**Product:** a tracked sludge dredging robot, driven from the surface, that loosens silt and pumps it away.

**Who needs it, and why**
- Cleaning contractors and plant owners with culverts, tanks and channels. Today people enter them, or they are drained first.
- Each robot is built to a customer's order; about 40 a year.

**Work**
- Clear a strip at least 550 mm wide per pass.
- Pump 80 m³/h at 15 m total head, passing 30 mm solids.
- Travel at 10 m/min and take 10° ramps.
- Raise the loosening tool 150 mm to attack a bank.
- Show the operator the floor from 200 mm ahead of the tool, and both walls.

**Surroundings**
- Water from 0.3 m to 15 m deep; IP68.
- It runs into walls and snags its lines at full pull, and must survive.
- Handling: 800 N hauled on anything that stands up, 250 N on the camera, 100 N on a lamp.
- One stop at the surface cuts every drive; a raised tool stays up.

**Limits**
- 2,600 mm long without the hose to the surface, 1,050 wide, 1,500 high.
- 700 kg dry, lifted by a truck crane on four points.

**Must connect to**
- The customer's oil supply: 100 l/min, 16 MPa at most; flat-face couplings ISO 16028, size 16 pressure and 19 return; M16 × 1.5 case drain.
- 24 V, RS-485, video and a stop loop in one cable.
- Slurry hose 76 × 90 mm.

**Cost**
- €32,000 for parts and labour.

**Maker**
- A small machine builder that machines, cuts, folds, welds, paints and assembles. Suppliers cast, forge, mould, print, cut gears, heat-treat, and make circuit boards, rubber and hydraulics.

---

**What the robot has to push and pump**

I size at the limits. At 700 kg and a friction of 0.6 on wet concrete, the tracks can pull 700 × 9.81 × 0.6 = 4.1 kN. So 4 kN is my load for a wall, a snagged hose or a snagged umbilical. A 10° ramp takes 700 × 9.81 × sin 10° = 1.2 kN, and I allow 1 kN for wading through silt.

A suction pump on the surface would be simpler, but it lifts barely 8 m, which fails in a deep tank with 0.3 m of water left in it. The pump therefore travels with the robot. I expect it to need about 12 kW, which at 24 V is some 500 A, so everything that works hard runs on the customer's oil. The 24 V feeds lamps, camera, valve coils and controls.

Wheels would sink. Two rubber belts, 150 wide with 540 between end wheels, press with 700 × 9.81 / (2 × 150 × 540) = 0.042 MPa on average, and with about three times that at the heavy nose. A sealed hull between them would hold about 50 litres of air and take 50 kg off the tracks, besides being one more thing to leak. I make it an open, flooded tub of 8 mm pan and 12 mm sides, with drains.

**Sweeping up to the nozzle**

One long roller would need a bearing and drive at its outer end, just where it should reach. I use two brushes on a central arm, each with its motor inside. Spiral bands of nylon tufts, 392 across the tips, sweep silt toward the middle. The tufts span 634 mm, about the width over the belts, so the tracks run on swept floor.

About 100 mm in the middle, under the arm, has no tufts. Brushes alone would sweep 634 − 100 = 534 mm, short of the 550. So a sprung tine hangs under the arm: three fingers of 1.5 mm spring steel, 70 mm over all, folded and then hardened. They trail with their tips just off the floor. At working height a 30 mm stone bends them 28 mm, at about 1,030 MPa by my estimate, which hardened spring steel stands. Anything higher may bend them for good; two M8 screws change them. Backing would catch them, so the head is raised first.

Should the nozzle lift with the brushes? That needs a flexible joint in the most abrasive part of the suction. I keep the nozzle rigid on its duct and swing only the brushes, from a pivot 368 mm from their axis. The arm swings from 5° below working height to 35° above, which lifts them 201 mm off the floor. The price is a nozzle that can't follow the floor. Its steel clears a ramp of about 13°, and rubber skirts close most of the rest and fold over obstacles.

One cylinder, 50 bore and 25 rod, does the lifting. At 6 MPa on the rod side, less 0.5 MPa behind the piston, it pulls 7.9 kN. Its lever is shortest with the head down, 85 mm, which gives 670 N m. Head and brushes weigh about 78 kg by my tally; even with all of that at the brush axis, the worst demand is 78 × 9.81 × 0.365 = 280 N m. Lowering is relieved at 1.2 MPa, so the brushes can't jack the robot up. A counterbalance valve on the cylinder holds the head if a hose bursts.

**The pump and its path**

The pump lies fore and aft above the tub, its eye toward the nozzle. At the tail it would balance the robot better, but the suction would be long and would cross the valves. The impeller is 180 across and turns at 2,000 rpm, so its rim runs at 18.8 m/s and u²/g is 36 m. About half should remain with four open vanes wide enough for 30 mm solids. My estimate is 90 m³/h at 17 m, still to be tested. The motor, 28 cm³ a turn, takes 56 l/min.

The volute is sand-cast iron: a snail with a thick wall is hard to weld from plate, and 40 a year pays for a pattern. The impeller is cast 42CrMo4, hardened, and runs against a replaceable wear plate set by shims. Fourteen slots of 40 × 30 in the nozzle's sole admit the flow at about 1.5 m/s. In shallow water the pump starts dry, so a rubber flap over the slots lets it be filled down its hose, and a valve on the volute's crown releases the air.

Duct and nozzle are S355 plate and tube with continuous welds. A knock on the nozzle would otherwise bend the pump, so two 12 mm struts lead it into the chassis. Each is shimmed across a 3 mm gap after the duct is bolted up. The discharge pipe is likewise bolted to the chassis, by four M10.

**One drive, four times**

The cost aim decides this: tracks and brushes share one orbital motor of 160 cm³ and one bearing unit, with no gearbox. At 14 MPa the motor gives 300 N m. On the sprocket's pitch radius of 115 mm that is 2.6 kN a track, 5.2 kN together, against the 2.2 kN needed. Travel at 17 rpm is 17 × 10 × 72 mm = 12.2 m/min. The sprocket sits on a bell that reaches back over the housing, so the belt's pull falls between the two taper rollers. The housing is ductile iron and the shaft 42CrMo4, both turned.

The brush motors run in series on 20 l/min. With 56 for the pump, 8 for the tracks and 2 for the lift, the valves ask for 86 of the 100 l/min. Five cartridge valves sit in one aluminium block on a belly hatch, so there is one place to look for a fault.

Weight at the front is the enemy: brushes, nozzle, pump and gantry all stand near or ahead of the sprockets. The brush cores are HDPE on aluminium discs. The idlers are solid steel, which puts mass at the tail and gives sludge nowhere to pack.

**Seeing, and being told to stop**

In 0.3 m of water a low camera looks into mud, so camera and lamps go on a gantry. The camera rolls endlessly and tilts 140° either way. A simple fixed camera would lose the walls. The gantry's posts are 54 × 3 tube and carry the leads inside. A haul of 800 N at the top gives 800 × 752 / 2 / 5,808 = 52 MPa at their foot.

A milled pod holds the control board. The stop loop holds a relay that feeds the coils and the camera motors. The operator steers by picture, so the tracks need no encoders.

**Putting it together**

The belt goes on with the idler backed off 30 mm, before the road wheels. The valve block enters from below without its hoses, which are made up from above. The pump is built on its deck and lowered in. Then come the duct with its struts, cylinder, head and brushes, and last the gantry's lamps and camera, the hood and the hose. With the hood off, coils and hose nuts are reached through a window in the deck. Lamps and camera unplug without being opened.

**Check against the brief**

- Strip of 550: to be tested. The tufts brush 534 mm and the tine's fingers 3 × 14 between them, 576 together; their gaps and about 15 mm on each side of the tine are left to the suction. Beside a tall wall the lamp plate touches first and leaves about 155 mm unswept.
- 80 m³/h at 15 m: to be tested. A 76 mm hose costs about 3 m of head per 10 m at that flow, so long runs will pump less.
- 30 mm solids: 30 × 40 as drawn, the slots leave nothing for paint and tolerance, and must be widened; the whole path is to be tested.
- 10 m/min: met by calculation, 12.2.
- 10° ramp: nozzle clearance met, 13°; the brushes have to be raised for it. I estimate that the robot tips forward at 20° with the head raised; to be tested. It stays nose-heavy.
- Lift of 150: met, 201.
- View: met with the brushes down, when they hide the floor to about 160 mm ahead of their tips; missed with them fully raised, when they hide about 450. Seeing it then takes a camera on a boom, with more weight at the nose; would the buyer accept a look before each lift instead? Roll brings in both walls. The plate under the camera hides what lies low behind.
- 0.3 to 15 m, IP68: to be tested in a tank, with the priming.
- Wall and snags: the pipe's four bolts take 1 kN each, plus 4 × sin 12° × 807 / 45 / 2 = 7.5 kN as a level pull bends the arm. Each umbilical eye is rated 700 kg in line but half that square to it, 3.4 kN, so it must become a swivel eye. Pulls from the side and a wall's push on the head are still to be worked out. The whole load path is to be proved by push and pull tests.
- Handling: 52 MPa in the posts, 96 in the camera's roll shaft and 227 in a lamp's stem, 425 if its bezel is pulled sideways, which takes hardened 420. Missed at the camera: 250 N at the drum's rim, 70 mm out, puts 17.5 N m on a tilt drive that peaks at 0.6; it and the roll drive need slip clutches. The lamp plate's ends, at 800 × 134 / 309 = 347 MPa, need a rib. All to be proved by a load test.
- Stop: met for holding the head, 1.5 MPa on a valve set to 5.5, missed for standing still on a slope. Cutting the drives hangs on one relay, which could weld shut; the buyer is to be asked whether the loop can unload the oil supply too. The pump runs down, and on a slope the tracks creep by motor leakage, as there is no brake. That could crush someone below, so before release each sprocket needs a spring-applied latch that drops between its teeth, held off by oil only while the stop loop is closed; the two motors fill the tub's width and leave no room for brakes. The creep then ends within one tooth, 72 mm. Still to be worked out are the latch's mounting inside the belt, its oil valve, for which the block has no station left, its hold in sludge and its price. The model still lacks these latches.
- Size: met, about 2,400 × 943 × 1,328 with the brushes raised and the camera rolled, within 2,600 × 1,050 × 1,500.
- 700 kg: budget 600, to be weighed. Four eyes are fitted; the front pair carries about four fifths, 2.8 kN an eye with straight slings; eyes and cover flanges are still to be calculated and proof-loaded.
- Connections: met: flat-face 16 and 19, M16 × 1.5, hose 76 × 90 and a 10-way socket for the cable.
- Cost: not costed yet; due before release. The shared drive unit, flat cut plates, bought valves and tracks without encoders serve it.

design.py (build123d, millimetres) builds the pieces and their assembly, and ends with product, the parts list, where each made piece names the folder of its shop programs. Its other words: bodies: what moves as one, the first standing still; joins: how the copies of a body hold; joints: a tree, each at 0 in the pose drawn; stops: copies that meet at the end of a range; loops: pins that close a linkage; couples: gears, screws, belts and cables; rolls: how it runs on the floor; cables: drawn only; order: each copy with the way it comes from, and how far; show: about six seconds of the product at work; along: threaded on before the wire is fixed; digs: goes into the ground; limbs: a latch, tab or flap that bends as part of its piece; yearly: how many are made in a year; spec: the ratings, loads, sizes and flows of such a product; drives: what moves each axis; tools: tool points with their payload. Part 1 of 6:

FILE: design.py
"""Tracked sludge dredging robot: twin spiral brushes, suction nozzle, slurry pump and lamp gantry; hydraulic, on an umbilical.

x points aft, y to the robot's right, z up. Pairs are listed left (-y) first.
"""

from functools import cache
from math import atan2, copysign, cos, degrees, dist, hypot, radians, sin, sqrt, tan

from build123d import *


SIDES = (-1, 1)
PITCH = {3: 0.5, 4: 0.7, 5: 0.8, 6: 1, 8: 1.25, 10: 1.5, 12: 1.75, 16: 2}
CLEAR = {3: 3.4, 4: 4.5, 5: 5.5, 6: 6.6, 8: 9, 10: 11, 12: 13.5, 16: 17.5}
HEX = {6: (10, 4, 5.2), 8: (13, 5.3, 6.8), 10: (16, 6.4, 8.4), 12: (18, 7.5, 10.8), 16: (24, 10, 14.8)}  # flats, head, nut
CAP = {3: 5.5, 4: 7, 5: 8.5, 6: 10, 8: 13, 10: 16, 12: 18}
BUTTON = {4: (7.6, 2.2), 5: (9.5, 2.75), 6: (10.5, 3.3)}
WASHER_T = 3
TIGHT = 0.008  # on the radius, where a bearing ring is pressed home: m5 on shafts, N7 in bores

# Tracks: rubber belt 150 x 72 x 25
TRACK_X, WHEELBASE = 58, 540
BELT_Y, BELT_W, BELT_R, BELT_T, LUG_H = 240, 150, 110, 30, 12
LINK, LINKS, TEETH = 72, 25, 10
LUG_BLOCKS = [(14, 40, 0), (38, 68, 10)]  # a stepped lug: each block from and to, across the belt, and how far it trails
WHEEL_Z = BELT_R + BELT_T + LUG_H
SPROCKET_X, IDLER_X = TRACK_X - WHEELBASE / 2, TRACK_X + WHEELBASE / 2
SPROCKET_T, TOOTH_H, DRUM_R = 20, 12, 65
ROAD_R, WHEEL_W, GROOVE_W, GROOVE_H = 45, 124, 60, 20
WHEEL_SEAT, WHEEL_BEARING_W, WHEEL_SEAL_W = 38, 15, 8  # from a wheel's middle to each 6205, which lies behind a mud seal
IDLER_SLOT = (-30, 9)  # the idler's back-off for fitting the belt, and its take-up
AXLE_D, ROAD_PITCH, STAY_PITCH, AXLE_RISE = 32, 120, 114, BELT_R - ROAD_R
AXLES = [(k * ROAD_PITCH, -AXLE_RISE) for k in (-1, 0, 1)] + [(k * STAY_PITCH, AXLE_RISE) for k in (0, -1, 1)]  # the first four carry wheels
FORK_T, FORK_REACH, TENSION_X, TENSION_T, FORK_BAR = 8, 124, 126, 20, (25, 116, 30)
COVER_Y, COVER_T, COVER_L, COVER_R, COVER_H, COVER_FLANGE = 355, 8, 772, 90, 109, 44
RIM_T, RIM_W = 4, 27
EYE_SPAN, EYE_T, EYE_RISE, EYE_BOLTS, EYE_BOLT_AT, EYE_KNEE = 486, 8, 56, 66, 18, 40

# Chassis: a flooded tub between the tracks
TUB_Y, SIDE_T, PAN_T, DECK_T, RAIL = 148, 12, 8, 8, 20
TUB_FRONT, TUB_REAR, TUB_Z, DECK_Z, DECK_GAP, DECK_END = -318, 430, 56, 290, (180, 325), 505
SIDE_Y, RAIL_Y, RAIL_Z = TUB_Y + SIDE_T, TUB_Y - RAIL / 2, DECK_Z - DECK_T
DECK_SCREWS, REAR_DECK_SCREWS = (-70, 105, 160), (345, 398)
VALVE_WINDOW, CABLE_NOTCH, CABLE_LANES = (-75, 82, 240), 40, (-122, -137)  # the window: from, to and width; the leads run beside the pod, then under the left rail
FRONT_PORTS = [(s * 112, z) for s in SIDES for z in (215, 102)]
REAR_PORTS = [(-112, 190), (112, 130), (-112, 130)]  # case drain, pressure, tank
REAR_FITTINGS = [(16, 22, 30), (27, 36, 54), (30, 41, 56)]  # thread, flats and length of each; no hose fits another's
BULKHEAD_L, BULKHEAD_NUT = 34, 8
TOW_EYES, HAND_HOLES = [(s * 112, 240) for s in SIDES], (90, 170)
ELBOW_L, ELBOW_AT, ELBOW_SPOUT = 72, 62, 22

# Valve block: five stations, for the lift, left track, pump, right track and brushes. It stands on a belly hatch
HATCH, HATCH_HOLE, HATCH_SCREWS = (250, 284), (200, 256), (222, 110)
VALVE_X, VALVE_BLOCK, VALVE_PITCH, VALVE_BOLTS = 35, (100, 250, 118), 48, (64, 144)
B_LEVEL, P_LEVEL, A_LEVEL, T_LEVEL = (VALVE_BLOCK[2] - depth for depth in (22, 44, 66, 95))
# Diameter and depth of each step of a cartridge's cavity: the thread, its core, then the seats, each behind a lead-in of 30 degrees
SMALL_CAVITY, LARGE_CAVITY = (list(zip((d, d - 1.5, d - 3.5, d - 5.5, d - 7.5), (12, 29.5, 51.5, 73.5, VALVE_BLOCK[2] - T_LEVEL))) for d in (24, 30))
RELIEF_CAVITY, SEAT_LEAD = [(16, 11), (14.5, 31), (12.5, VALVE_BLOCK[0] / 2)], 1 / tan(radians(30))
SMALL_PORT, LARGE_PORT = [(14, 13), (12.5, 18), (10, VALVE_BLOCK[0] / 2)], [(27, 17), (25, 22), (14, VALVE_BLOCK[0] / 2)]
GALLERY_X, GALLERY, FEED = -29, [(20, 12), (18.5, VALVE_BLOCK[1] / 2 + 1)], [(16, 10), (14.5, VALVE_BLOCK[0] / 2)]
RELIEF_DRAIN_X, RELIEF_DRAIN, DRAIN_LINK = 26, [(10, 10), (9, VALVE_BLOCK[2] - T_LEVEL)], [(10, 10), (9, VALVE_BLOCK[0] / 2)]
STATIONS, INLET_Y, TANK_Y, MAIN_BORE, SENSOR_L, COIL_PLUG = [k * VALVE_PITCH for k in range(-2, 3)], 72, -48, 16, 32, (32, 47)
# ISO 8434-1 cone fittings, 8L and 18L: the nut's thread and flats, the stud's hexagon and the length of its thread
SMALL_CONE, LARGE_CONE, NUT_GAP, NUT_BACK, FERRULE_L = (14, 17, 6, 10), (26, 32, 8, 12), 2, 7, 20

# Drive unit of tracks and brushes; z runs from the motor's face
SAE_PILOT, SAE_BOLTS, MOTOR_SHAFT, KEY_W = 82.55, 106.4, 25, 8  # SAE A two-bolt face
FACE_SEAL = (2.6, 1.55)  # the recess round a pilot, for an O-ring of 2
KEY_L, KEY_DEPTH, SHAFT_KEYWAY = 25, 3.3, (10, 52)  # DIN 6885
UNIT_SPIGOT, UNIT_HOLE, UNIT_FLANGE, UNIT_FLANGE_R, UNIT_R, UNIT_SCREWS = 6, 134, 15, 90, 47, 78
UNIT_BEARINGS, UNIT_SEAL, UNIT_END, UNIT_FACE, HUB_BOLTS = (20, 94), 116, 128, 148, 40
UNIT_NOSE, HUB_WASHER, GREASE_WAY, GREASE_CROSS, RELIEF_WAY = 6, 2.5, (7, 74), (4, 84), (5, 52)  # a way: diameter and depth; the cross hole: diameter and place
TAPER = (40, 80, 19.75)  # 30208
MOTOR_L, MOTOR_EAR, MOTOR_PORT = 146, 16, (18, 53, -52)

# Brushes
BRUSH_X, BRUSH_R, CORE_R, CORE_BORE, CORE_IN, CORE_OUT = -800, 196, 138, 118, 42, 338
DISC_T, DISC_Y = 12, 322
LINER, LINER_PLAY, COLLAR_L, TUFT_SEAT, WIRE_HOLE = (230, 5), 0.3, 8, 14, 3
BANDS, ROWS, ROW_ANGLE, TUFTS, TUFT_D, TUFT_PITCH, TUFT_OUT, BAND_LEAD, BAND_PHASE = 8, 3, 7.5, 21, 6, 13, 314, 1000, 8

# Head; u runs aft and w up along the arm, from the brush axis
HEAD_LEAN, LIFT_RANGE = 27, (-5, 35)
ARM_Y, ARM_T, ARM_U, ARM_R, ARM_W, SKIN_T, ARM_DRAIN_W = 35, 6, 76, 127, 229, 4, 170
RIM_DRAINS, RIM_DRAIN = (292, 312, 332), (14, 34)  # round the arm's foot, its lowest places through the lift's range; angle and width of each
TINE_SEAT, TINE_BOLTS = (-66, -12, -132), (-48, 32)  # the seat's front, rear and face; the screws' place and pitch
TINE_T, TINE_ROOT, TINE_KNEE, TINE_TIP, TINE_FINGER = 1.5, 20, 90, (118, -158), 14  # the gaps are as wide as the fingers
BOX_Y, WALL_T, FLOOR_T, BOX_REAR, BOX_FOOT = 67, 10, 8, 163, 223
BOX_FRONT = [(-100, BOX_FOOT), (-100, 331), (-61, 383)]
BOX_TOP = [(-40, 383, 10), (10, 366, 40), (85, 366, 20), (105, 378, 20), (BOX_REAR, 378, 30)]
BOX_CREST = [(-52, 393, 5), (13, 407, 8), (44, 400, 8), (85, 366, 20), *BOX_TOP[3:]]
PIVOT, ROD_PIN, CROSS_BAR, WINDOW = (131, 344), (-59, 314), (52, 348), (28, 288)
CHEEK_BOLTS = [(-52, 361), (24, 332), (129, 298), (-59, 268), (131, 254)]
GUARD_R, GUARD_FROM, GUARD_TO, GUARD_Y = 229, 57, 117, 340
CHEEK_Y, DRUM_END = BOX_Y + WALL_T + SKIN_T, DISC_Y - UNIT_FACE + UNIT_SPIGOT
DRUM_TUBE, DRUM_RING_R, DRUM_RING_T, CROSS_BAR_D = (194, 4), 102, 10, 18
PIN_D, BUSH_D, BUSH_L, KEEPER_T, KEEPER_SCREWS = 25, 32, 18, 5, 46
HEAD_PIN_D, BASE_PIN_D = PIN_D - 0.1, PIN_D - 0.06  # the pivot's bushes close by 0.03 when they are pressed in
BASE_PIN, BARREL_D, BARREL_END, RAM_PORTS = (-378, 566), 63, 196, (50, 152)
PISTON, HOLDING_BOSS = (122, 142), (110, 166, 28)  # along the cylinder, and the boss's width

# Pump; z runs aft from the volute's middle
PUMP_X, PUMP_Z = -188, 435
VOLUTE = [(136, -136, 120), (-152, -136, 145), (-152, 172, 155), (50, 172, 200), (229, 137, 60), (229, 15, 60), (136, 15, -10)]
VOLUTE_W, VOLUTE_WALL, VOLUTE_EDGE, DRAFT, CAST_STOCK = 52, 12, 38, 2, 3
EYE_FACE, EYE_R, EYE_BOSS, DUCT_BOLTS, VENT_AT = -64, 58.5, 108, 83, (105, 22)  # the air valve: round the crown, and leaning aft
WEAR_FACE, WEAR_R, WEAR_BORE, WEAR_T, WEAR_SHIM, WEAR_SCREWS, VANE_GAP = -34, 92, 50, 10, 1, 76, 0.5
WEAR_SEAT = WEAR_FACE - WEAR_T - WEAR_SHIM
BACK_FACE, BACK_R, BACK_BOSS, BACK_SCREWS = 68, 93, 116, 104
OUTLET, OUTLET_FACE, OUTLET_R, OUTLET_BORE, OUTLET_BOLTS, OUTLET_GROOVE = (165, 79), 125, 57, 36, 49, (39, 42.4, 2)
IMPELLER_R, VANES, VANE_T, SHROUD, HUB = 90, 4, 10, (24, 34), (6, 37)
VANE_LINE = [(42, 0), (70, 50), (88, 73)]  # radius and angle along the middle of a vane, whose round end is turned with the rim
IMPELLER_BORE, IMPELLER_WASHER = 30, 5
SEAL_FRONT, SEAL_BACK, PUMP_BEARINGS, PUMP_END, PUMP_R, PUMP_SCREWS = 38, 84, (110, 215), 328, 65, 74
SHAFT_END, COUPLING, FOOT_AT, CRADLE_T = 275, (240, 314), (291, 315), 10
PUMP_FOOT, INSPECTION_AT = (48, 80, PUMP_Z - PUMP_R - DECK_Z), 162
DUCT_GROOVE, VOLUTE_SEAL, CAP_SEAL, REAR_SEAT, REAR_FLOAT = (65, 69.1, 2.3), 57, 92, 80.02, 1.5

# Suction duct and nozzle; e runs aft and n up along the nozzle, from the middle of its top
DUCT_D, DUCT_WALL, DUCT_KNEE, FLANGE_T, LUG_Y, LUG_T = 127, 5, -395, 12, 36, 10
NOZZLE_TOP, NOZZLE_LEAN, NOZZLE_LID = (-446, 360), 10, 6
NOZZLE_NECK, NOZZLE_Y, NOZZLE_DROP, NOZZLE_E, NOZZLE_T, CHEEK_FOOT = 64, 334, 245, 58, 6, (-130, 76)
# The mouth: a rim, the foot valve and the grille, screwed together, in a skirt of four flat strips. The steel clears a ramp of 13 degrees
MOUTH_E, MOUTH_N, MOUTH_T, MOUTH_L, THROAT, BACK_LEAN, CHEEK_N = -18, -262, 12, 130, (76, 592), 8, -296
RUBBER_T, SQUEEZE, SOLE_Y, FLAP, FLAP_CUT, FLAP_LIFT = 5, 0.6, 318, (-35, 29, 292), 4, 70  # the flap's tip, root and half width
SKIRT_T, SKIRT_H, SKIRT_GAP, SKIRT_SQUEEZE, CLAMP_W, CLAMP_T, SIDE_CLAMP_L = 8, 92, 5, 1, 20, 6, 120
SKIRT_SCREWS, SIDE_SCREWS = (110, 6), (45, 3)  # pitch and number
GRILLE_T, GRILLE_SLOTS, GRILLE_PITCH, GRILLE_SLOT, GRILLE_AT, MOUTH_SCREWS = 8, 14, 41, (40, 30), -7, (108, 100, 2, 7)
STRUT_T, STRUT_X, STRUT_BOLTS, STRUT_EDGE, STRUT_SHIM = 12, -388, (76, 110), 20, 3

# Discharge pipe, hose and arm
PIPE_D, PIPE_WALL, OUTLET_T, HOSE_D = 76.1, 2, 10, 90  # 3 inch slurry hose, 76 x 90
ARM_ROOT, ARM_RISE, CHANNEL_L, CHANNEL_Y, CHANNEL_H, CHANNEL_T = (455, 109), 12, 865, 60, 55, 5
CHANNEL_FROM, ARM_BOLTS, CLIPS_AT, TAIL_L, STRAP_AT, TIP_BOLT_AT, ARM_BOLT_Z = 12, (35, 80), (335, 418), 432, 738, 845, -21
PIPE_LUG, ARM_SHIM, CLIP_WINDOW = (75, 35, 15), 2, (150, 60)
STRAP_T, STRAP_W, STRAP_PAD, BEAD_L = 2, 28, (52, 28), 10
SADDLE, SADDLE_T = [(690, -36, 4), (690, 0, 20), (805, 42, 90), (865, 0, 20), (865, -36, 4)], 3
HOSE_KNEE, HOSE_END, HOSE_BEND, HOSE_RIBS = 1020, (1375, -430, 60), 150, (12, 32, 2)  # the ribs: number, pitch and depth

# Gantry and lamps
GANTRY_X, POST_Y, POST_D, POST_WALL, POST_KNEE, CRANK_Y, CRANK = -353, 310, 54, 3, 396, 90, 30
TOP_Z, TOP_T, TOP_W, TOP_Y, DROOP, DROOP_L, TONGUE_Y, TONGUE_END = 1148, 4, 116, 345, 30, 146, 120, -45
CROSS_Z = POST_KNEE - (POST_Y - CRANK_Y) * tan(radians(CRANK))
FOOT_T = TUB_FRONT - GANTRY_X - POST_D / 2
FOOT_BOLTS, POST_GLAND, POST_HOLE = [(s * 55, z) for s in SIDES for z in (222, 114)], 1045, 1105
FOOT_LOW, RIB_Y, RIB_T, RIB_DEPTH = 98, 75, 10, (45, 12)
POST_BUSH, FOOT_BUSH = (24, 21, 6.5), (24, 21, FOOT_T)  # hole, bore and grip; the camera's plug of 18 passes beside the lamp leads
GLAND_BORE, GLAND_L, GLAND_SEAL_L = 8, 22, 10  # a lamp's plug passes once the seal is out
UPPER_LAMP, LOWER_LAMP = (-312, 297), (-337, 128)
LAMP_L, LAMP_R, LAMP_TAIL, LAMP_STEM_AT, LAMP_GLASS, STEM_L, LAMP_FOOT_T, LAMP_FOOT_SCREW = 132, 43, 18, 17, 120, 70, 4, 25
LAMP_NECK, LAMP_LAND, GROMMET_AT, GROMMET_HOLE = LAMP_L - 32, LAMP_GLASS - 0.4, 26, 7  # the glass floats on its O-ring
LAMP_GROOVE = (28, 31.6, 1.6)  # for an O-ring 56 x 2.5, which the water presses on the inner wall
LAMP_BELL, FLUTES, FLUTE_D, FLUTE_SPAN, TAIL_SLOT = ((40, LAMP_NECK), (27, 30), 200), 16, 16, (0.12, 0.7), (19, 3, 5)
LAMP_PLUG, PLUG_DROP = (6.5, 28), 66  # diameter and length; how far the upper leads hang under the plate

# Camera head; the base runs aft from its face, the fork is measured from the tilt axis
CAMERA_Z, CAMERA_BASE, BASE_R, BASE_L, BRACKET_T, BRACKET_SCREWS = 1246, -130, 42, 114, 3, (34, 58)
TILT_X, TILT_R, TILT_Y, TILT_FLAT, TILT_FLOOR, TILT_ROOM, LID_SCREWS = -358, 70, 33, 63, -22, 46, 53
FORK_FRONT, FORK_BLOCK, FORK_BACK, FORK_H, FORK_Y, FORK_ARM, FORK_COVER, FORK_BEVEL = -74, 75, 182, 58, 34, 10, 18, 12
FORK_SCREWS, FORK_SCREW_Z, FORK_PLUGS, FORK_RIBS, ROLL_SCREWS = (-32, 88, 168), 49, (112, 142), (-56, -51, -46), 20
FORK_CHIN, COVER_PANEL, PANEL_AT, COVER_SEAM, COVER_DIMPLE, RIB_FROM = (14, 69), (70, 64, 14), 12, -39, (-51, 12, 2), 22
PLUG_WELL, ARM_SLOT, BASE_HOLES = (24, 6), (40, 3, 2, 40), [(90, 8), (35, 43), (145, 43)]  # the slot: length, width, depth and run-out diameter
DRUM_SCREW, DRUM_DIMPLE, DRUM_SLOT_AT, DRUM_SLOT, WINDOW_SLOT = 88, (64, 107), 82, (64, 30, 3, 1.5), (26, 36, 3, 1.5)  # a slot: place, length, width, depth
TILT_RANGE, TILT_STOP, STOP_HOLE, STOP_GROOVE, CAP_SCREWS, CAP_SEAT, CAP_SPIGOT = 140, 28, (4, 7), (5, 4), 37, 32, 9
COVER_SKIN, COVER_SEAT, WINDOW_T, TILT_SEAT, TILT_SQUARE, ROLL_SQUARE = 4, 8, 4, (24, 9), (4, 8), (6, 12)
BLOCK_MID, BLOCK_ROOM, COVER_ROOM = 127, (78, 76, 14), (220, 76, 14)
ROLL_BEARINGS, SLIP_RING, ROLL_PLATE_SCREWS, TILT_MOTOR_SCREWS, ROLL_PLATE_T = (5, 25), (44, 65), 26.5, 16, 3
ROLL_BEARING_W, ROLL_GROOVE, ROLL_LEAD_HOLE = 12, (6, 8.7, 1.55), 42.2

# Hood: its section (y, z) and its ridge (x, z)
HOOD_T, HOOD_FRONT, HOOD_REAR = 2, -110, 475
HOOD = [(69, 664), (107, 489), (179, 453), (137, 375), (275, 350), (275, 336)]
RIDGE = [(HOOD_FRONT, 586), (399, 650), (423, 664), (543, 664)]
HOOD_SCREW_Z, HOOD_FOOT_SCREWS = 574, (493, 90)

# Electronics pod
POD_X, POD_Y, POD, POD_WALL, POD_FLOOR, POD_LID = 402, 26, (140, 190, 64), 14, 10, 8
POD_SOCKETS, SOCKET_Z, SOCKET_L, SLEEVE_HOLE = (-44, 0, 44), 48, 32, 56  # lamps, camera and valves in the left wall; the umbilical's looks aft through the hood
POD_FEET = [(sx * 63, sy * 30) for sx in SIDES for sy in SIDES]
POD_SCREWS = [(sx * 65.5, y) for sx in SIDES for y in (-80, 0, 80)] + [(sx * 22, sy * 90.5) for sx in SIDES for sy in SIDES]
BOARD_PLUGS, PLUG_Y = (-39, -17, 11, 37), -40  # lamps, camera, valves, umbilical
BOARD, BOARD_CORNER, BOARD_Y, BOARD_HOLES, STANDOFF = (104, 124, 1.6), 8, 14, (92, 112), 8


# ---------------------------------------------------------------- sketches and holes

def polar(r, angle, centre=(0, 0)):
    return centre[0] + r * cos(radians(angle)), centre[1] + r * sin(radians(angle))


def outline(*corners):
    """A face through corners (x, y); a third number rounds that corner."""
    points, ends, edges = [Vector(*c[:2]) for c in corners], [], []
    for k, (corner, p) in enumerate(zip(corners, points)):
        a, b = (points[k - 1] - p).normalized(), (points[(k + 1) % len(points)] - p).normalized()
        r, half = abs(corner[2]) if len(corner) > 2 else 0, radians(a.get_angle(b)) / 2
        ends.append((p + a * (r / tan(half)), p + (a + b).normalized() * (r / sin(half) - r), p + b * (r / tan(half))) if r else (p, None, p))
    for before, (start, middle, end) in zip(ends[-1:] + ends, ends):
        if (start - before[2]).length > 1e-6:
            edges.append(Edge.make_line(before[2], start))
        if middle is not None:
            edges.append(Edge.make_three_point_arc(start, middle, end))
    face = Face(Wire(edges))
    return face if face.normal_at().Z > 0 else -face


def symmetric(*half):
    """Corners given for x > 0, with their mirror images."""
    return [*half, *((-c[0], *c[1:]) for c in reversed(half) if c[0])]


def beside(points, t, closed=False):
    """The polyline that runs t to the left of points."""
    p, out = [Vector(*c[:2]) for c in points], []
    for k, q in enumerate(p):
        legs = [(p[(j + 1) % len(p)] - p[j]).normalized() for j in (k - 1, k) if closed or 0 <= j < len(p) - 1]
        a, b = (Vector(-leg.Y, leg.X) for leg in (legs[0], legs[-1]))
        out.append(tuple(q + (a + b) * (t / (1 + a.dot(b))))[:2])
    return out


def strip(points, t, r):
    """The section of a bent sheet: t thick, to the left of points, with inside radius r."""
    left = [(b[0] - a[0]) * (c[1] - b[1]) > (b[1] - a[1]) * (c[0] - b[0]) for a, b, c in zip(points, points[1:], points[2:])]
    near, far = [0, *(r + t * k for k in left), 0], [0, *(r + t * (not k) for k in left), 0]
    return outline(*((*p, q) for p, q in zip(points, near)), *[(*p, q) for p, q in zip(beside(points, t), far)][::-1])


def arc_strip(r, t, start, end):
    """The section of a rolled sheet of inside radius r, between two angles."""
    inner, outer = ([polar(q, a) for a in (start, (start + end) / 2, end)] for q in (r, r + t))
    return Face(Wire([Edge.make_line(inner[0], outer[0]), Edge.make_three_point_arc(*outer), Edge.make_line(outer[2], inner[2]), Edge.make_three_point_arc(*inner[::-1])]))


def rounded(w, h, r):
    return outline(*((sx * w / 2, sy * h / 2, r) for sx, sy in ((1, 1), (-1, 1), (-1, -1), (1, -1))))


def turned(*corners):
    """The half section of a turned piece through corners (radius, z); a third number chamfers that corner."""
    points = []
    for k, c in enumerate(corners):
        p = Vector(*c[:2])
        points += [p + (Vector(*corners[j % len(corners)][:2]) - p).normalized() * c[2] for j in (k - 1, k + 1)] if len(c) > 2 else [p]
    return Plane.XZ * outline(*(tuple(p)[:2] for p in points))


def ring(inner, outer, start, end, edge=0.3):
    """The half section of a plain ring, by its diameters."""
    return turned((inner / 2, start, edge), (outer / 2, start, edge), (outer / 2, end, edge), (inner / 2, end, edge))


def facing(point, way):
    return Plane(point, z_dir=way).location


def radial(r, angle, z):
    return facing((*polar(r, angle), z), polar(1, angle))


def circle_of(r, count, start=0, z=0, way=1):
    return [facing((*polar(r, start + k * 360 / count), z), (0, 0, way)) for k in range(count)]


def drilled(d, depth):
    """A hole down from each current location."""
    add(Solid.make_cylinder(d / 2, depth, Plane((0, 0, -depth))), mode=Mode.SUBTRACT)


def tap_hole(d, depth, top=0):
    """Corners of a blind thread's half section: the tap drill goes three pitches deeper."""
    r, end = (d - PITCH[d]) / 2, top - depth - 3 * PITCH[d]
    return [(d / 2, top), (d / 2, top - depth), (r, top - depth), (r, end), (0, end - r / tan(radians(59)))]


def tapped(d, depth):
    add(Solid.revolve(turned((0, 0), *tap_hole(d, depth)), 360, Axis.Z), mode=Mode.SUBTRACT)


def stepped(*steps):
    """A hole of flat steps (diameter, depth), the widest first."""
    corners = [c for (d, depth), top in zip(steps, (0, *(s[1] for s in steps))) for c in ((d / 2, -top), (d / 2, -depth))]
    add(Solid.revolve(turned((0, 0), *corners, (0, -steps[-1][1])), 360, Axis.Z), mode=Mode.SUBTRACT)


def cavity(*steps):
    """A cartridge valve's cavity: as stepped, with a cone ahead of each seat."""
    tops = (0, steps[0][1], *(s[1] + SEAT_LEAD for s in steps[1:]))
    corners = [c for (d, depth), top in zip(steps, tops) for c in ((d / 2, -top), (d / 2, -depth))]
    add(Solid.revolve(turned((0, 0), *corners, (0, -steps[-1][1])), 360, Axis.Z), mode=Mode.SUBTRACT)


def countersunk(d, depth):
    """A clearance hole for an ISO 10642 screw."""
    head, r = 1.12 * d, CLEAR[d] / 2
    add(Solid.revolve(turned((0, 0), (head, 0), (r, r - head), (r, -depth), (0, -depth)), 360, Axis.Z), mode=Mode.SUBTRACT)


def ring_groove(inner, outer, depth):
    """An O-ring's groove in a face, down from each current location."""
    add(Solid.revolve(turned((inner, 0), (outer, 0), (outer, -depth), (inner, -depth)), 360, Axis.Z), mode=Mode.SUBTRACT)


def keyway(bore, start, end):
    """A DIN 6885 keyway in a hub, toward +x."""
    add(Solid.make_box(bore / 2 + KEY_DEPTH, KEY_W, end - start, Plane((0, -KEY_W / 2, start))), mode=Mode.SUBTRACT)


def pipe_run(points, first=None, last=None):
    """For each straight of a mitred pipe: its place, its length, and the mitre and bevel of both ends."""
    p = [Vector(q) for q in points]
    ways = [(b - a).normalized() for a, b in zip(p, p[1:])]
    cuts = [Vector(first or ways[0]), *(a + b for a, b in zip(ways, ways[1:])), Vector(last or ways[-1])]
    run = []
    for k, way in enumerate(ways):
        other = ways[k - 1] if k else ways[1]
        plane = Plane(p[k], x_dir=other - way * other.dot(way), z_dir=way)
        slants = [tuple(-degrees(atan2(n.dot(axis), n.dot(way))) for axis in (plane.x_dir, plane.y_dir)) for n in cuts[k:k + 2]]
        run.append((plane.location, (p[k + 1] - p[k]).length, *slants))
    return run


def mitred(d, wall, straight):
    """A tube along z, cut as pipe_run says."""
    _, length, start, end = straight
    with BuildPart() as tube:
        with BuildSketch(Plane.XY.offset(-d)):
            Circle(d / 2)
            Circle(d / 2 - wall, mode=Mode.SUBTRACT)
        extrude(amount=length + 2 * d)
        for z, (mitre, bevel), keep in ((0, start, Keep.TOP), (length, end, Keep.BOTTOM)):
            split(bisect_by=Plane((0, 0, z), z_dir=(-tan(radians(mitre)), -tan(radians(bevel)), 1)), keep=keep)
    return tube.part


# ---------------------------------------------------------------- frames

def side(y, x=0, z=0):
    """A plate drawn in side view, whose thickness runs from y toward the left."""
    return Pos(x, y, z) * Rot(90, 0, 0)


def pair(y, t, x=0, z=0):
    return [side(-y, x, z), side(y + t, x, z)]


def outward(s, x, y, z):
    """On side s, with its z pointing away from the middle and its y up."""
    return Pos(x, s * y, z) * Rot(0, 0, 90 + 90 * s) * Rot(90, 0, 0)


def across(x, y=0, z=0):
    """Drawn in end view, with its z pointing aft."""
    return Pos(x, y, z) * Plane.YZ.location


FLIP = Rot(180, 0, 0)
HEAD = Pos(BRUSH_X, 0, BRUSH_R) * Rot(0, HEAD_LEAN, 0)
NOZZLE = Pos(NOZZLE_TOP[0], 0, NOZZLE_TOP[1]) * Rot(0, NOZZLE_LEAN, 0)
MOUTH = NOZZLE * Pos(MOUTH_E, 0, MOUTH_N - MOUTH_T)
PUMP = across(PUMP_X, 0, PUMP_Z)
HOSE_ARM = Pos(ARM_ROOT[0], 0, ARM_ROOT[1]) * Rot(0, -ARM_RISE, 0)
CAMERA = across(CAMERA_BASE, 0, CAMERA_Z)
FORK = Pos(TILT_X, 0, CAMERA_Z)
POD_AT = Pos(POD_X, POD_Y, DECK_Z)


def spot(frame, *point):
    return tuple((frame * Pos(*point)).position)


PIVOT_AT, ROD_PIN_AT = (spot(HEAD, u, 0, w)[::2] for u, w in (PIVOT, ROD_PIN))
RAM_L = dist(BASE_PIN, ROD_PIN_AT)
RAM = side(0, *BASE_PIN) * Rot(0, 0, degrees(atan2(ROD_PIN_AT[1] - BASE_PIN[1], ROD_PIN_AT[0] - BASE_PIN[0])))
RAM_OUT, RAM_IN = (dist(BASE_PIN, spot(Pos(PIVOT_AT[0], 0, PIVOT_AT[1]) * Rot(0, HEAD_LEAN + a, 0), ROD_PIN[0] - PIVOT[0], 0, ROD_PIN[1] - PIVOT[1])[::2]) - RAM_L for a in LIFT_RANGE)
DUCT_FACE = PUMP_X + EYE_FACE - FLANGE_T
DUCT = pipe_run([(DUCT_FACE, 0, PUMP_Z), (DUCT_KNEE, 0, PUMP_Z), spot(NOZZLE, 0, 0, 0)], last=(-sin(radians(NOZZLE_LEAN)), 0, -cos(radians(NOZZLE_LEAN))))
PIPE = pipe_run([spot(PUMP, *OUTLET, OUTLET_FACE + OUTLET_T), spot(PUMP, *OUTLET, OUTLET_FACE + 55), spot(HOSE_ARM, 0, 0, 0), spot(HOSE_ARM, TAIL_L, 0, 0)])
GANTRY = pipe_run([(0, y, z) for y, z in symmetric((-POST_Y, TOP_Z - TOP_T), (-POST_Y, POST_KNEE), (-CRANK_Y, CROSS_Z))])
HOOD_LEAN = degrees(atan2(HOOD[1][0] - HOOD[0][0], HOOD[0][1] - HOOD[1][1]))


def hood_y(z):
    """The outside of the hood's leaning wall at that height."""
    return HOOD[0][0] + (HOOD[0][1] - z) * tan(radians(HOOD_LEAN))


# ---------------------------------------------------------------- chassis

def make_chassis_side():
    """Origin at the track's middle; it is the inner frame of the track too, and its nose takes a strut of the nozzle."""
    x0, x1, z0, z1 = TUB_FRONT - 6 - TRACK_X, TUB_REAR + 8 - TRACK_X, TUB_Z - 6 - WHEEL_Z, RAIL_Z - WHEEL_Z
    nose, brow = STRUT_X - STRUT_EDGE - TRACK_X, STRUT_BOLTS[1] + STRUT_EDGE - WHEEL_Z
    with BuildPart() as plate:
        with BuildSketch():
            add(outline((nose, z0, 20), (x1, z0, 12), (x1, z1, 3), (x0, z1, 3), (x0, brow, 20), (nose, brow, 12)))
            with Locations(*AXLES):
                Circle(CLEAR[16] / 2, mode=Mode.SUBTRACT)
            with Locations(*((STRUT_X - TRACK_X, z - WHEEL_Z) for z in STRUT_BOLTS)):
                Circle(16 / 2, mode=Mode.SUBTRACT)  # wide, so that the struts put no strain on the pump
            with Locations((WHEELBASE / 2 + sum(IDLER_SLOT) / 2, 0)):
                SlotCenterToCenter(IDLER_SLOT[1] - IDLER_SLOT[0], CLEAR[16], mode=Mode.SUBTRACT)
            with Locations((-WHEELBASE / 2, 0)):
                Circle(UNIT_HOLE / 2, mode=Mode.SUBTRACT)
                with PolarLocations(UNIT_SCREWS, 6):
                    Circle(10 / 2, mode=Mode.SUBTRACT)
        extrude(amount=SIDE_T)
    return plate.part


def make_chassis_pan():
    with BuildPart() as pan:
        section = strip([(TUB_FRONT, RAIL_Z), (TUB_FRONT, TUB_Z), (TUB_REAR, TUB_Z), (TUB_REAR, RAIL_Z)], PAN_T, 10)
        extrude(Plane.XZ * section, TUB_Y, both=True)
        with BuildSketch(Plane.YZ.offset(TUB_FRONT)):
            with Locations(*FRONT_PORTS):
                Circle(22.5 / 2)
            with Locations(*FOOT_BOLTS):
                Circle(CLEAR[10] / 2)
            with Locations((0, RAIL_Z)):
                RectangleRounded(CABLE_NOTCH, 64, 10)
        extrude(amount=PAN_T, mode=Mode.SUBTRACT)
        with BuildSketch(Plane.YZ.offset(TUB_REAR)):
            for port, (d, *_) in zip(REAR_PORTS, REAR_FITTINGS):
                with Locations(port):
                    Circle(d / 2 + 0.25)
            with Locations(*TOW_EYES):
                Circle(CLEAR[16] / 2)
            with Locations((0, RAIL_Z)):
                RectangleRounded(112, 2 * (RAIL_Z - TUB_Z - 22), 25)
        extrude(amount=-PAN_T, mode=Mode.SUBTRACT)
        extrude(Pos(VALVE_X, 0, TUB_Z) * rounded(*HATCH_HOLE, 5), PAN_T, mode=Mode.SUBTRACT)
        with Locations((VALVE_X, 0, TUB_Z + PAN_T)), GridLocations(*HATCH_SCREWS, 2, 3):
            drilled(8, PAN_T)
        with Locations((SPROCKET_X, 0, TUB_Z + PAN_T)), GridLocations(0, HAND_HOLES[1], 1, 2):
            drilled(40, PAN_T)  # drains
        with Locations((IDLER_X, 0, TUB_Z + PAN_T)), GridLocations(0, HAND_HOLES[1], 1, 2):
            drilled(HAND_HOLES[0], PAN_T)  # for a spanner on the idlers' clamp bolts
    return pan.part


def make_hatch():
    """z points down, from the pan's underside."""
    with BuildPart() as hatch:
        extrude(rounded(*HATCH, 12), PAN_T)
        with Locations((0, 0, PAN_T)):
            with GridLocations(*HATCH_SCREWS, 2, 3):
                countersunk(8, PAN_T)
            with GridLocations(*VALVE_BOLTS, 2, 2):
                countersunk(10, PAN_T)
    return hatch.part


def make_deck_rail():
    with BuildPart() as rail:
        with BuildSketch(Plane.YZ.offset(TUB_FRONT + 2 * PAN_T + 4)):
            Rectangle(RAIL, RAIL, align=(Align.CENTER, Align.MAX))
        extrude(amount=TUB_REAR - TUB_FRONT - 4 * PAN_T - 8)
        with Locations(*((x, 0) for x in DECK_SCREWS + REAR_DECK_SCREWS)):
            drilled(10, RAIL)
    return rail.part


def make_deck():
    """It narrows ahead of the hood. With the hood off, the valves' coils, cartridges and hose nuts are reached through its window."""
    half = [(90, TUB_FRONT, 6), (90, -185, 20), (SIDE_Y, -135, 10), (SIDE_Y, DECK_GAP[0], 3)]
    start, end, wide = VALVE_WINDOW
    with BuildPart() as deck:
        with BuildSketch():
            add(outline(*((x, y, r) for y, x, r in symmetric(*half))))
            with Locations(*((x, s * RAIL_Y) for x in DECK_SCREWS for s in SIDES), *((PUMP_X + z, 0) for z in FOOT_AT)):
                Circle(CLEAR[10] / 2, mode=Mode.SUBTRACT)
            with Locations(((start + end) / 2, 0)):
                RectangleRounded(end - start, wide, 12, mode=Mode.SUBTRACT)
            with Locations((TUB_FRONT, 0)):
                RectangleRounded(32, CABLE_NOTCH, 8, mode=Mode.SUBTRACT)
        extrude(amount=DECK_T)
    return deck.part


def make_rear_deck():
    """The discharge pipe and the pump motor's hoses pass ahead of it."""
    x = DECK_GAP[1]
    with BuildPart() as deck:
        with BuildSketch():
            add(outline((x, -SIDE_Y, 3), (DECK_END, -SIDE_Y, 20), (DECK_END, SIDE_Y, 20), (x, SIDE_Y, 3)))
            with Locations(*((x, s * RAIL_Y) for x in REAR_DECK_SCREWS for s in SIDES)):
                Circle(CLEAR[10] / 2, mode=Mode.SUBTRACT)
            with Locations(*((POD_X + x, POD_Y + y) for x, y in POD_FEET)):
                Circle(CLEAR[6] / 2, mode=Mode.SUBTRACT)
            with Locations(*((HOOD_FOOT_SCREWS[0], s * HOOD_FOOT_SCREWS[1]) for s in SIDES)):
                Circle(6 / 2, mode=Mode.SUBTRACT)
        extrude(amount=DECK_T)
    return deck.part


# ---------------------------------------------------------------- drive unit, the same in tracks and brushes

def motor_pilot(face, way):
    """Corners of an SAE A pilot bore, from its floor out to the face, with the O-ring's recess; way points into the metal."""
    r, (wide, deep) = SAE_PILOT / 2 + 0.025, FACE_SEAL
    return [(r, face + way * 7), (r, face + way * deep, 0.5), (r + wide, face + way * deep), (r + wide, face)]


MOTOR_FLANGE = symmetric((0, -71, 14), (74, 0, 62), (0, 71, 14))
GREASE_IN, GREASE_OUT = Pos(0, 0, UNIT_FACE + UNIT_NOSE), radial(UNIT_FLANGE_R, 30, UNIT_SPIGOT + UNIT_FLANGE / 2)
GREASE_MOUTH = radial(TAPER[0] / 2 + TIGHT, 0, GREASE_CROSS[1])


def make_bearing_housing():
    """It runs full of grease, which leaves by a relief valve in the flange, and takes any water with it."""
    flange, seat = UNIT_SPIGOT + UNIT_FLANGE, TAPER[1] / 2 - TIGHT
    with BuildPart() as housing:
        revolve(turned(*motor_pilot(0, 1), (UNIT_HOLE / 2 - 0.15, 0, 1), (UNIT_HOLE / 2 - 0.15, UNIT_SPIGOT), (UNIT_FLANGE_R, UNIT_SPIGOT, 1), (UNIT_FLANGE_R, flange, 1),
                       (64, flange), (64, 32, 2), (UNIT_R, 32, 2), (UNIT_R, UNIT_END, 2), (seat, UNIT_END, 1), (seat, UNIT_BEARINGS[1]), (35, UNIT_BEARINGS[1]),
                       (35, UNIT_BEARINGS[0] + TAPER[2]), (seat, UNIT_BEARINGS[0] + TAPER[2]), (seat, 7, 0.5)))
        with Locations(*circle_of(UNIT_SCREWS, 6, z=flange)):
            drilled(CLEAR[10], UNIT_FLANGE)
        with Locations(*circle_of(SAE_BOLTS / 2, 2, 90, way=-1)):
            tapped(12, 22)
        with Locations(GREASE_OUT):
            stepped((6, 8), RELIEF_WAY)
    return housing.part


def output_section():
    r, shoulder, bore, nose = TAPER[0] / 2, UNIT_BEARINGS[1] + TAPER[2], MOTOR_SHAFT / 2, UNIT_FACE + UNIT_NOSE
    return turned((0, 62), (bore, 62), (bore, 10, 0.5), (r, 10, 1), (r, 19), (r - 1.2, 19), (r - 1.2, 22), (r + TIGHT, 22), (r + TIGHT, shoulder), (25 + TIGHT, shoulder, 1),
                  (25 + TIGHT, UNIT_END + 3), (54, UNIT_END + 3, 1), (54, UNIT_FACE, 1), (19.9, UNIT_FACE), (19.9, nose, 1), (0, nose))


def make_output_shaft():
    """The motor's keyed shaft enters its inner end, which carries an M40 x 1.5 thread for the KM8 nut. Grease goes in at its nose and comes out between the bearings."""
    with BuildPart() as shaft:
        revolve(output_section())
        keyway(MOTOR_SHAFT, *SHAFT_KEYWAY)
        with Locations(*circle_of(HUB_BOLTS, 6, z=UNIT_FACE)):
            drilled(12, UNIT_FACE - UNIT_END - 3)
        with Locations(GREASE_IN):
            stepped((8, 9), GREASE_WAY)
        with Locations(GREASE_MOUTH):
            drilled(GREASE_CROSS[0], TAPER[0] / 2)
    return shaft.part


def make_grease_fitting(d, flats, high):
    """A flush nipple, or a relief valve."""
    with BuildPart() as fitting:
        add(hexagon(flats, high))
        revolve(turned(*shank(d, 6), (0, 0)))
        Hole(1)
    return fitting.part


def make_lock_nut():
    with BuildPart() as nut:
        revolve(turned((20, 0), (25, 0), (29, 2), (29, 9), (20, 9)))
        with PolarLocations(29, 4):
            Box(5, 6, 20, mode=Mode.SUBTRACT)
    return nut.part


def make_orbital_motor():
    """SAE A face at z = 0, with two G1/2 elbows that point to its tail."""
    with BuildPart() as motor:
        with BuildSketch():
            add(outline(*MOTOR_FLANGE))
            with GridLocations(0, SAE_BOLTS, 1, 2):
                Circle(CLEAR[12] / 2, mode=Mode.SUBTRACT)
        extrude(amount=-MOTOR_EAR)
        revolve(turned((0, -MOTOR_L), (43, -MOTOR_L, 4), (43, -72), (40, -72), (40, 0), (SAE_PILOT / 2, 0), (SAE_PILOT / 2, 6, 0.5), (0, 6)))
        y, x, z = MOTOR_PORT
        with Locations((30, 0, z + 16)):
            Box(28, 60, 34)
        with Locations((x, -y, z), (x, y, z)):
            Cylinder(8, 24, align=(Align.CENTER, Align.CENTER, Align.MIN))
            with Locations((-7, 0, 16)):
                Box(16, 15, 15)
        with Locations((0, 0, 6)):
            drilled(MOTOR_SHAFT + 0.1, 60)
    return motor.part


def make_motor_shaft(back=54):
    """25 mm, with its 8 x 7 key."""
    with BuildPart() as shaft:
        revolve(turned((0, -back), (MOTOR_SHAFT / 2 - 0.01, -back), (MOTOR_SHAFT / 2 - 0.01, 50, 1), (0, 50)))
        with Locations((MOTOR_SHAFT / 2 - 0.5, 0, 31)):
            Box(7, KEY_W - 0.02, 32)
    return shaft.part


# ---------------------------------------------------------------- tracks

def on_belt(links):
    """The belt's inner face, so many links from the sprocket's front: x along it, y outward."""
    turn, run = TEETH / 2, WHEELBASE / LINK
    s = (links + turn / 2) % LINKS
    end, s = divmod(s, turn + run)
    return Rot(0, 0, 180 * end) * Pos(-WHEELBASE / 2, 0) * Rot(0, 0, min(s, turn) * 360 / TEETH) * Pos(-max(s - turn, 0) * LINK, BELT_R)


def make_belt():
    """Steel-corded rubber, with a pocket for each tooth, guide horns inside and staggered, stepped lugs outside."""
    lug = outline((-17, BELT_T - 4), (7, BELT_T - 4), (1, BELT_T + LUG_H), (-11, BELT_T + LUG_H))
    horn = outline((-15, 2), (15, 2), (7, 3 - GROOVE_H), (-7, 3 - GROOVE_H))
    with BuildPart() as belt:
        with BuildSketch():
            SlotCenterToCenter(WHEELBASE, 2 * (BELT_R + BELT_T))
            SlotCenterToCenter(WHEELBASE, 2 * BELT_R, mode=Mode.SUBTRACT)
        extrude(amount=BELT_W / 2, both=True)
        for s in SIDES:
            for start, end, trail in LUG_BLOCKS:
                extrude([on_belt(k + s / 4) * Pos(trail, 0, s * start) * lug for k in range(LINKS)], end - start, dir=(0, 0, s))
            extrude([on_belt(k + 0.5) * Pos(0, 0, s * (SPROCKET_T / 2 + 3)) * horn for k in range(LINKS)], 15, dir=(0, 0, s))
        with Locations(*(on_belt(k) for k in range(LINKS))):
            Box(36, 2 * TOOTH_H + 4, SPROCKET_T + 4, mode=Mode.SUBTRACT)
    return belt.part


def make_sprocket():
    with BuildPart() as sprocket:
        with BuildSketch():
            Circle(BELT_R)
            with PolarLocations(BELT_R, TEETH):
                add(outline((-4, -15), (TOOTH_H, -7, 4), (TOOTH_H, 7, 4), (-4, 15)))
            Circle(DRUM_R + 0.2, mode=Mode.SUBTRACT)
        extrude(amount=SPROCKET_T)
    return sprocket.part


def make_sprocket_drum():
    """Origin on the output flange; the bell reaches back over the outer bearing."""
    back = BELT_Y - SPROCKET_T / 2 - 10 - (SIDE_Y - UNIT_SPIGOT + UNIT_FACE)
    with BuildPart() as drum:
        revolve(turned((20, 0, 0.5), (56, 0), (56, back, 1), (DRUM_R, back, 1), (DRUM_R, DISC_T, 2), (20, DISC_T, 0.5)))
        with Locations(*circle_of(HUB_BOLTS, 6, z=DISC_T)):
            drilled(CLEAR[12], DISC_T)
    return drum.part


def wheel_section(r):
    """Two treads with a groove for the guide horns, and in each face one bore for a 6205 and its seal."""
    w, g = WHEEL_W / 2, GROOVE_W / 2
    half = [(r - GROOVE_H, g), (r, g, 2), (r, w, 2), (26 - TIGHT, w, 1), (26 - TIGHT, WHEEL_SEAT), (22, WHEEL_SEAT), (22, WHEEL_SEAT - 2), (17, WHEEL_SEAT - 2)]
    return turned(*half, *((c[0], -c[1], *c[2:]) for c in reversed(half)))


def make_road_wheel():
    with BuildPart() as wheel:
        revolve(wheel_section(ROAD_R))
    return wheel.part


def make_idler():
    """Solid, so that no sludge packs in it and its weight lies at the tail, against the head's."""
    with BuildPart() as wheel:
        revolve(wheel_section(BELT_R))
    return wheel.part


JOURNAL = 24.99  # h6: the inner rings stand still, and sleeves clamp them
INNER_END, OUTER_END, IDLER_END = BELT_Y - SIDE_Y, COVER_Y - COVER_T - BELT_Y, BELT_Y - SIDE_Y - FORK_T


def axle_section(inner, outer):
    """Origin at the belt's middle; 6205 journals, and M16 in both ends."""
    shoulder, r = WHEEL_SEAT, JOURNAL / 2
    return turned(*((q, -z) for q, z in reversed(tap_hole(16, 27, inner))), (r, -inner, 0.5), (r, -shoulder), (AXLE_D / 2, -shoulder), (AXLE_D / 2, shoulder),
                  (r, shoulder), (r, outer, 0.5), *tap_hole(16, 27, outer))


def make_axle():
    with BuildPart() as axle:
        revolve(axle_section(INNER_END, OUTER_END))
    return axle.part


def make_idler_axle():
    with BuildPart() as axle:
        revolve(axle_section(IDLER_END, IDLER_END))
    return axle.part


def sleeve(end):
    """It reaches from a wheel's bearing to that end of the axle, and is hardened and ground for the seal's lips."""
    start, bore = WHEEL_SEAT + WHEEL_BEARING_W, 25.1 / 2
    with BuildPart() as part:
        revolve(turned((bore, start, 0.3), (AXLE_D / 2, start, 1), (AXLE_D / 2, end, 0.3), (bore, end, 0.3)))
    return part.part


def make_inner_sleeve():
    return sleeve(INNER_END)


def make_outer_sleeve():
    return sleeve(OUTER_END)


def make_idler_sleeve():
    return sleeve(IDLER_END)


def make_fork_bar():
    """It stiffens the fork's back against the belt's pull of 7.5 kN."""
    with BuildPart() as bar:
        Box(*FORK_BAR)
    return bar.part


def make_idler_fork():
    """Origin at the idler's middle, x aft, z up."""
    y = BELT_Y - SIDE_Y
    with BuildPart() as fork:
        extrude(strip([(28, y), (-FORK_REACH, y), (-FORK_REACH, -y), (28, -y)], FORK_T, 12), 28, both=True)
        with BuildSketch(Plane.XZ):
            add(outline((-FORK_REACH - 1, -18), (-70, -18), (-30, -27), (27, -27, 20), (27, 27, 20), (-30, 27), (-70, 18), (-FORK_REACH - 1, 18)))
            Circle(CLEAR[16] / 2, mode=Mode.SUBTRACT)
        extrude(amount=y + 1, both=True, mode=Mode.INTERSECT)
    return fork.part


def make_tension_lug():
    """Origin on the tension bolt; its foot stands on the chassis side."""
    foot = SIDE_Y - BELT_Y
    with BuildPart() as lug:
        with BuildSketch():
            add(outline((foot, -30), (24, -19, 10), (24, 19, 10), (foot, 30)))
            Circle(16 / 2, mode=Mode.SUBTRACT)
        extrude(amount=TENSION_T)
    return lug.part


COVER_LIP = Pos(0, COVER_H, 0) * Rot(-45, 0, 0)  # on the outside of the cover's flange, y up the slope
COVER_TOP = COVER_H - (10 + COVER_T) * tan(radians(22.5))


def make_track_cover():
    """Origin on the outside face at the track's middle, y up."""
    with BuildPart() as cover:
        with BuildSketch():
            add(outline(*symmetric((COVER_L / 2, -COVER_H - 3, COVER_R), (COVER_L / 2, COVER_TOP, COVER_R))))
            with Locations(*AXLES):
                Circle(CLEAR[16] / 2, mode=Mode.SUBTRACT)
        extrude(amount=-COVER_T)
        flange = strip([polar(COVER_FLANGE, -45, (COVER_H, 0)), (COVER_H, 0), (COVER_TOP - 5, 0)], COVER_T, 10)
        extrude(Plane.YZ * flange, COVER_L / 2 - COVER_R, both=True)
        with Locations(COVER_LIP), Locations((0, EYE_BOLT_AT)), GridLocations(EYE_SPAN, 0, 2, 1), GridLocations(EYE_BOLTS, 0, 2, 1):
            drilled(CLEAR[12], COVER_T)
    return cover.part


def make_cover_rim():
    x, low, r = COVER_L / 2 - 3, -COVER_H, COVER_R - 3 - RIM_T
    with BuildPart() as rim:
        with BuildSketch():
            add(outline(*symmetric((x, low, r + RIM_T), (x, COVER_TOP - 3, r + RIM_T))))
            add(outline(*symmetric((x - RIM_T, low + RIM_T, r), (x - RIM_T, COVER_TOP - 3 - RIM_T, r))), mode=Mode.SUBTRACT)
            centre = (COVER_L / 2 - COVER_R, COVER_TOP - COVER_R)
            add(outline(*symmetric(centre, polar(2 * COVER_R, 80, centre))), mode=Mode.SUBTRACT)
        extrude(amount=RIM_W)
    return rim.part


EYE_FOOT = Rot(-45, 0, 0)  # the underside of the eye's foot, y up the slope

def make_lifting_eye():
    """Origin at the knee, on the inner face; y up."""
    foot = EYE_KNEE + 2
    with BuildPart() as eye:
        extrude(Plane.YZ * strip([polar(foot, 135), (0, 0), (EYE_RISE + 30, 0)], EYE_T, 12), 52, both=True)
        with BuildSketch():
            add(outline((53, 9), (53, 100), (-53, 100), (-53, 9), (-52, 9), (-33, 27, 40), (-26, EYE_RISE + 29, 27), (26, EYE_RISE + 29, 27), (33, 27, 40), (52, 9)))
            with Locations((0, EYE_RISE)):
                Circle(17)
        extrude(amount=EYE_T + 1, mode=Mode.SUBTRACT)
        fillet(eye.edges().sort_by(Axis.Z)[-8:].filter_by(lambda e: abs(e.length - EYE_T) < 0.01), 15)
        with Locations(EYE_FOOT), Locations((0, EYE_BOLT_AT - EYE_KNEE, EYE_T)), GridLocations(EYE_BOLTS, 0, 2, 1):
            drilled(CLEAR[12], EYE_T)
    return eye.part


# ---------------------------------------------------------------- pump

def snail(inset):
    """The volute's outline, so far inside its skin."""
    corners = beside(VOLUTE[::-1], inset, closed=True)
    return outline(*((*p, c[2] - inset) for p, c in zip(corners, VOLUTE[::-1])))


def snail_body(inset):
    with BuildPart() as body:
        extrude(snail(inset), VOLUTE_W - inset, taper=DRAFT)
        fillet(body.edges().group_by(Axis.Z)[-1], VOLUTE_EDGE - inset)
        mirror(about=Plane.XY)
    return body.part


def boss(r, face):
    """The half section of a drafted boss that rises from the parting to its face."""
    return turned((0, 0), (r + abs(face) * tan(radians(DRAFT)), 0), (r, face), (0, face))


VOLUTE_BOSSES = [((0, 0), EYE_BOSS, EYE_FACE), ((0, 0), BACK_BOSS, BACK_FACE), (OUTLET, OUTLET_R, OUTLET_FACE)]


@cache
def volute_outside():
    """As cast, with stock on its three faces."""
    with BuildPart() as body:
        add(snail_body(0))
        add([Pos(*centre) * Solid.revolve(boss(r - CAST_STOCK * tan(radians(DRAFT)), face + copysign(CAST_STOCK, face)), 360, Axis.Z) for centre, r, face in VOLUTE_BOSSES])
        fillet(body.edges(Select.NEW), 2.5)
    return body.part


def vent_place():
    """On the crown of the volute, square to its rounded edge."""
    (x, y, r), (angle, lean), rise = VOLUTE[2], VENT_AT, VOLUTE_W - VOLUTE_EDGE
    inside = r - VOLUTE_EDGE / cos(radians(DRAFT)) - rise * tan(radians(DRAFT))
    way = Vector(*polar(cos(radians(lean)), angle), sin(radians(lean)))
    return facing(Vector(*polar(inside, angle, (x + r, y - r)), rise) + way * VOLUTE_EDGE, way)


def make_volute():
    """Grey iron, 34 clear of the impeller at the cutwater. The vanes run against the wear plate, on a milled seat round the eye."""
    with BuildPart() as volute:
        add(volute_outside())
        add(snail_body(VOLUTE_WALL), mode=Mode.SUBTRACT)
        for centre, r, face in VOLUTE_BOSSES:
            with Locations(facing((*centre, face), (0, 0, -face))):
                drilled(2 * r + 3, CAST_STOCK + 1)
        revolve(turned((0, EYE_FACE), (EYE_R, EYE_FACE), (EYE_R, WEAR_SEAT), (WEAR_R + 0.5, WEAR_SEAT), (WEAR_R + 0.5, 0), (BACK_R, 0), (BACK_R, BACK_FACE - 1), (BACK_R + 1, BACK_FACE),
                       (0, BACK_FACE)), mode=Mode.SUBTRACT)
        with Locations((*OUTLET, OUTLET_FACE)):
            drilled(2 * OUTLET_BORE, OUTLET_FACE)
            ring_groove(*OUTLET_GROOVE)
            with Locations(*circle_of(OUTLET_BOLTS, 4, 23)):
                tapped(6, 12)
        with Locations(*circle_of(BACK_SCREWS, 6, 0, BACK_FACE)):
            tapped(8, 17)
        with Locations(Pos(0, 0, EYE_FACE) * FLIP):
            ring_groove(*DUCT_GROOVE)
        with Locations(*circle_of(DUCT_BOLTS, 4, 45, EYE_FACE, -1)):
            drilled(10, WEAR_SEAT - EYE_FACE)
        with Locations(*circle_of(WEAR_SCREWS, 4, 0, WEAR_SEAT)):
            tapped(6, 11)
        with Locations(vent_place() * Pos(0, 0, 1)):
            drilled(14, VOLUTE_WALL + 4)
    return volute.part


def make_air_valve():
    """A float lets the air out while the pump is filled, and a check keeps it from coming back."""
    with BuildPart() as valve:
        with Locations((0, 0, 1)):
            add(hexagon(19, 9))
        revolve(turned((0, -11), (7, -11, 1), (7, 10), (9, 10), (9, 14, 1.5), (0, 14)))
    return valve.part


def seal_groove(r, z, deep, wide):
    """Corners of an O-ring's groove round a spigot, in rising z."""
    return [(r, z - wide / 2), (r - deep, z - wide / 2), (r - deep, z + wide / 2), (r, z + wide / 2)]


def make_wear_plate():
    """It covers the sweep of the vanes from its bore out to their rim."""
    with BuildPart() as plate:
        with BuildSketch():
            Circle(WEAR_R)
            Circle(WEAR_BORE, mode=Mode.SUBTRACT)
        extrude(amount=WEAR_T)
        with Locations(*circle_of(WEAR_SCREWS, 4, 0, WEAR_T)):
            countersunk(6, WEAR_T)
    return plate.part


def make_wear_shim():
    """It is chosen to give the vanes their gap; more are laid under as the plate wears."""
    with BuildPart() as shim:
        with BuildSketch():
            Circle(WEAR_R)
            Circle(EYE_R, mode=Mode.SUBTRACT)
            with PolarLocations(WEAR_SCREWS, 4):
                Circle(CLEAR[6] / 2, mode=Mode.SUBTRACT)
        extrude(amount=WEAR_SHIM)
    return shim.part
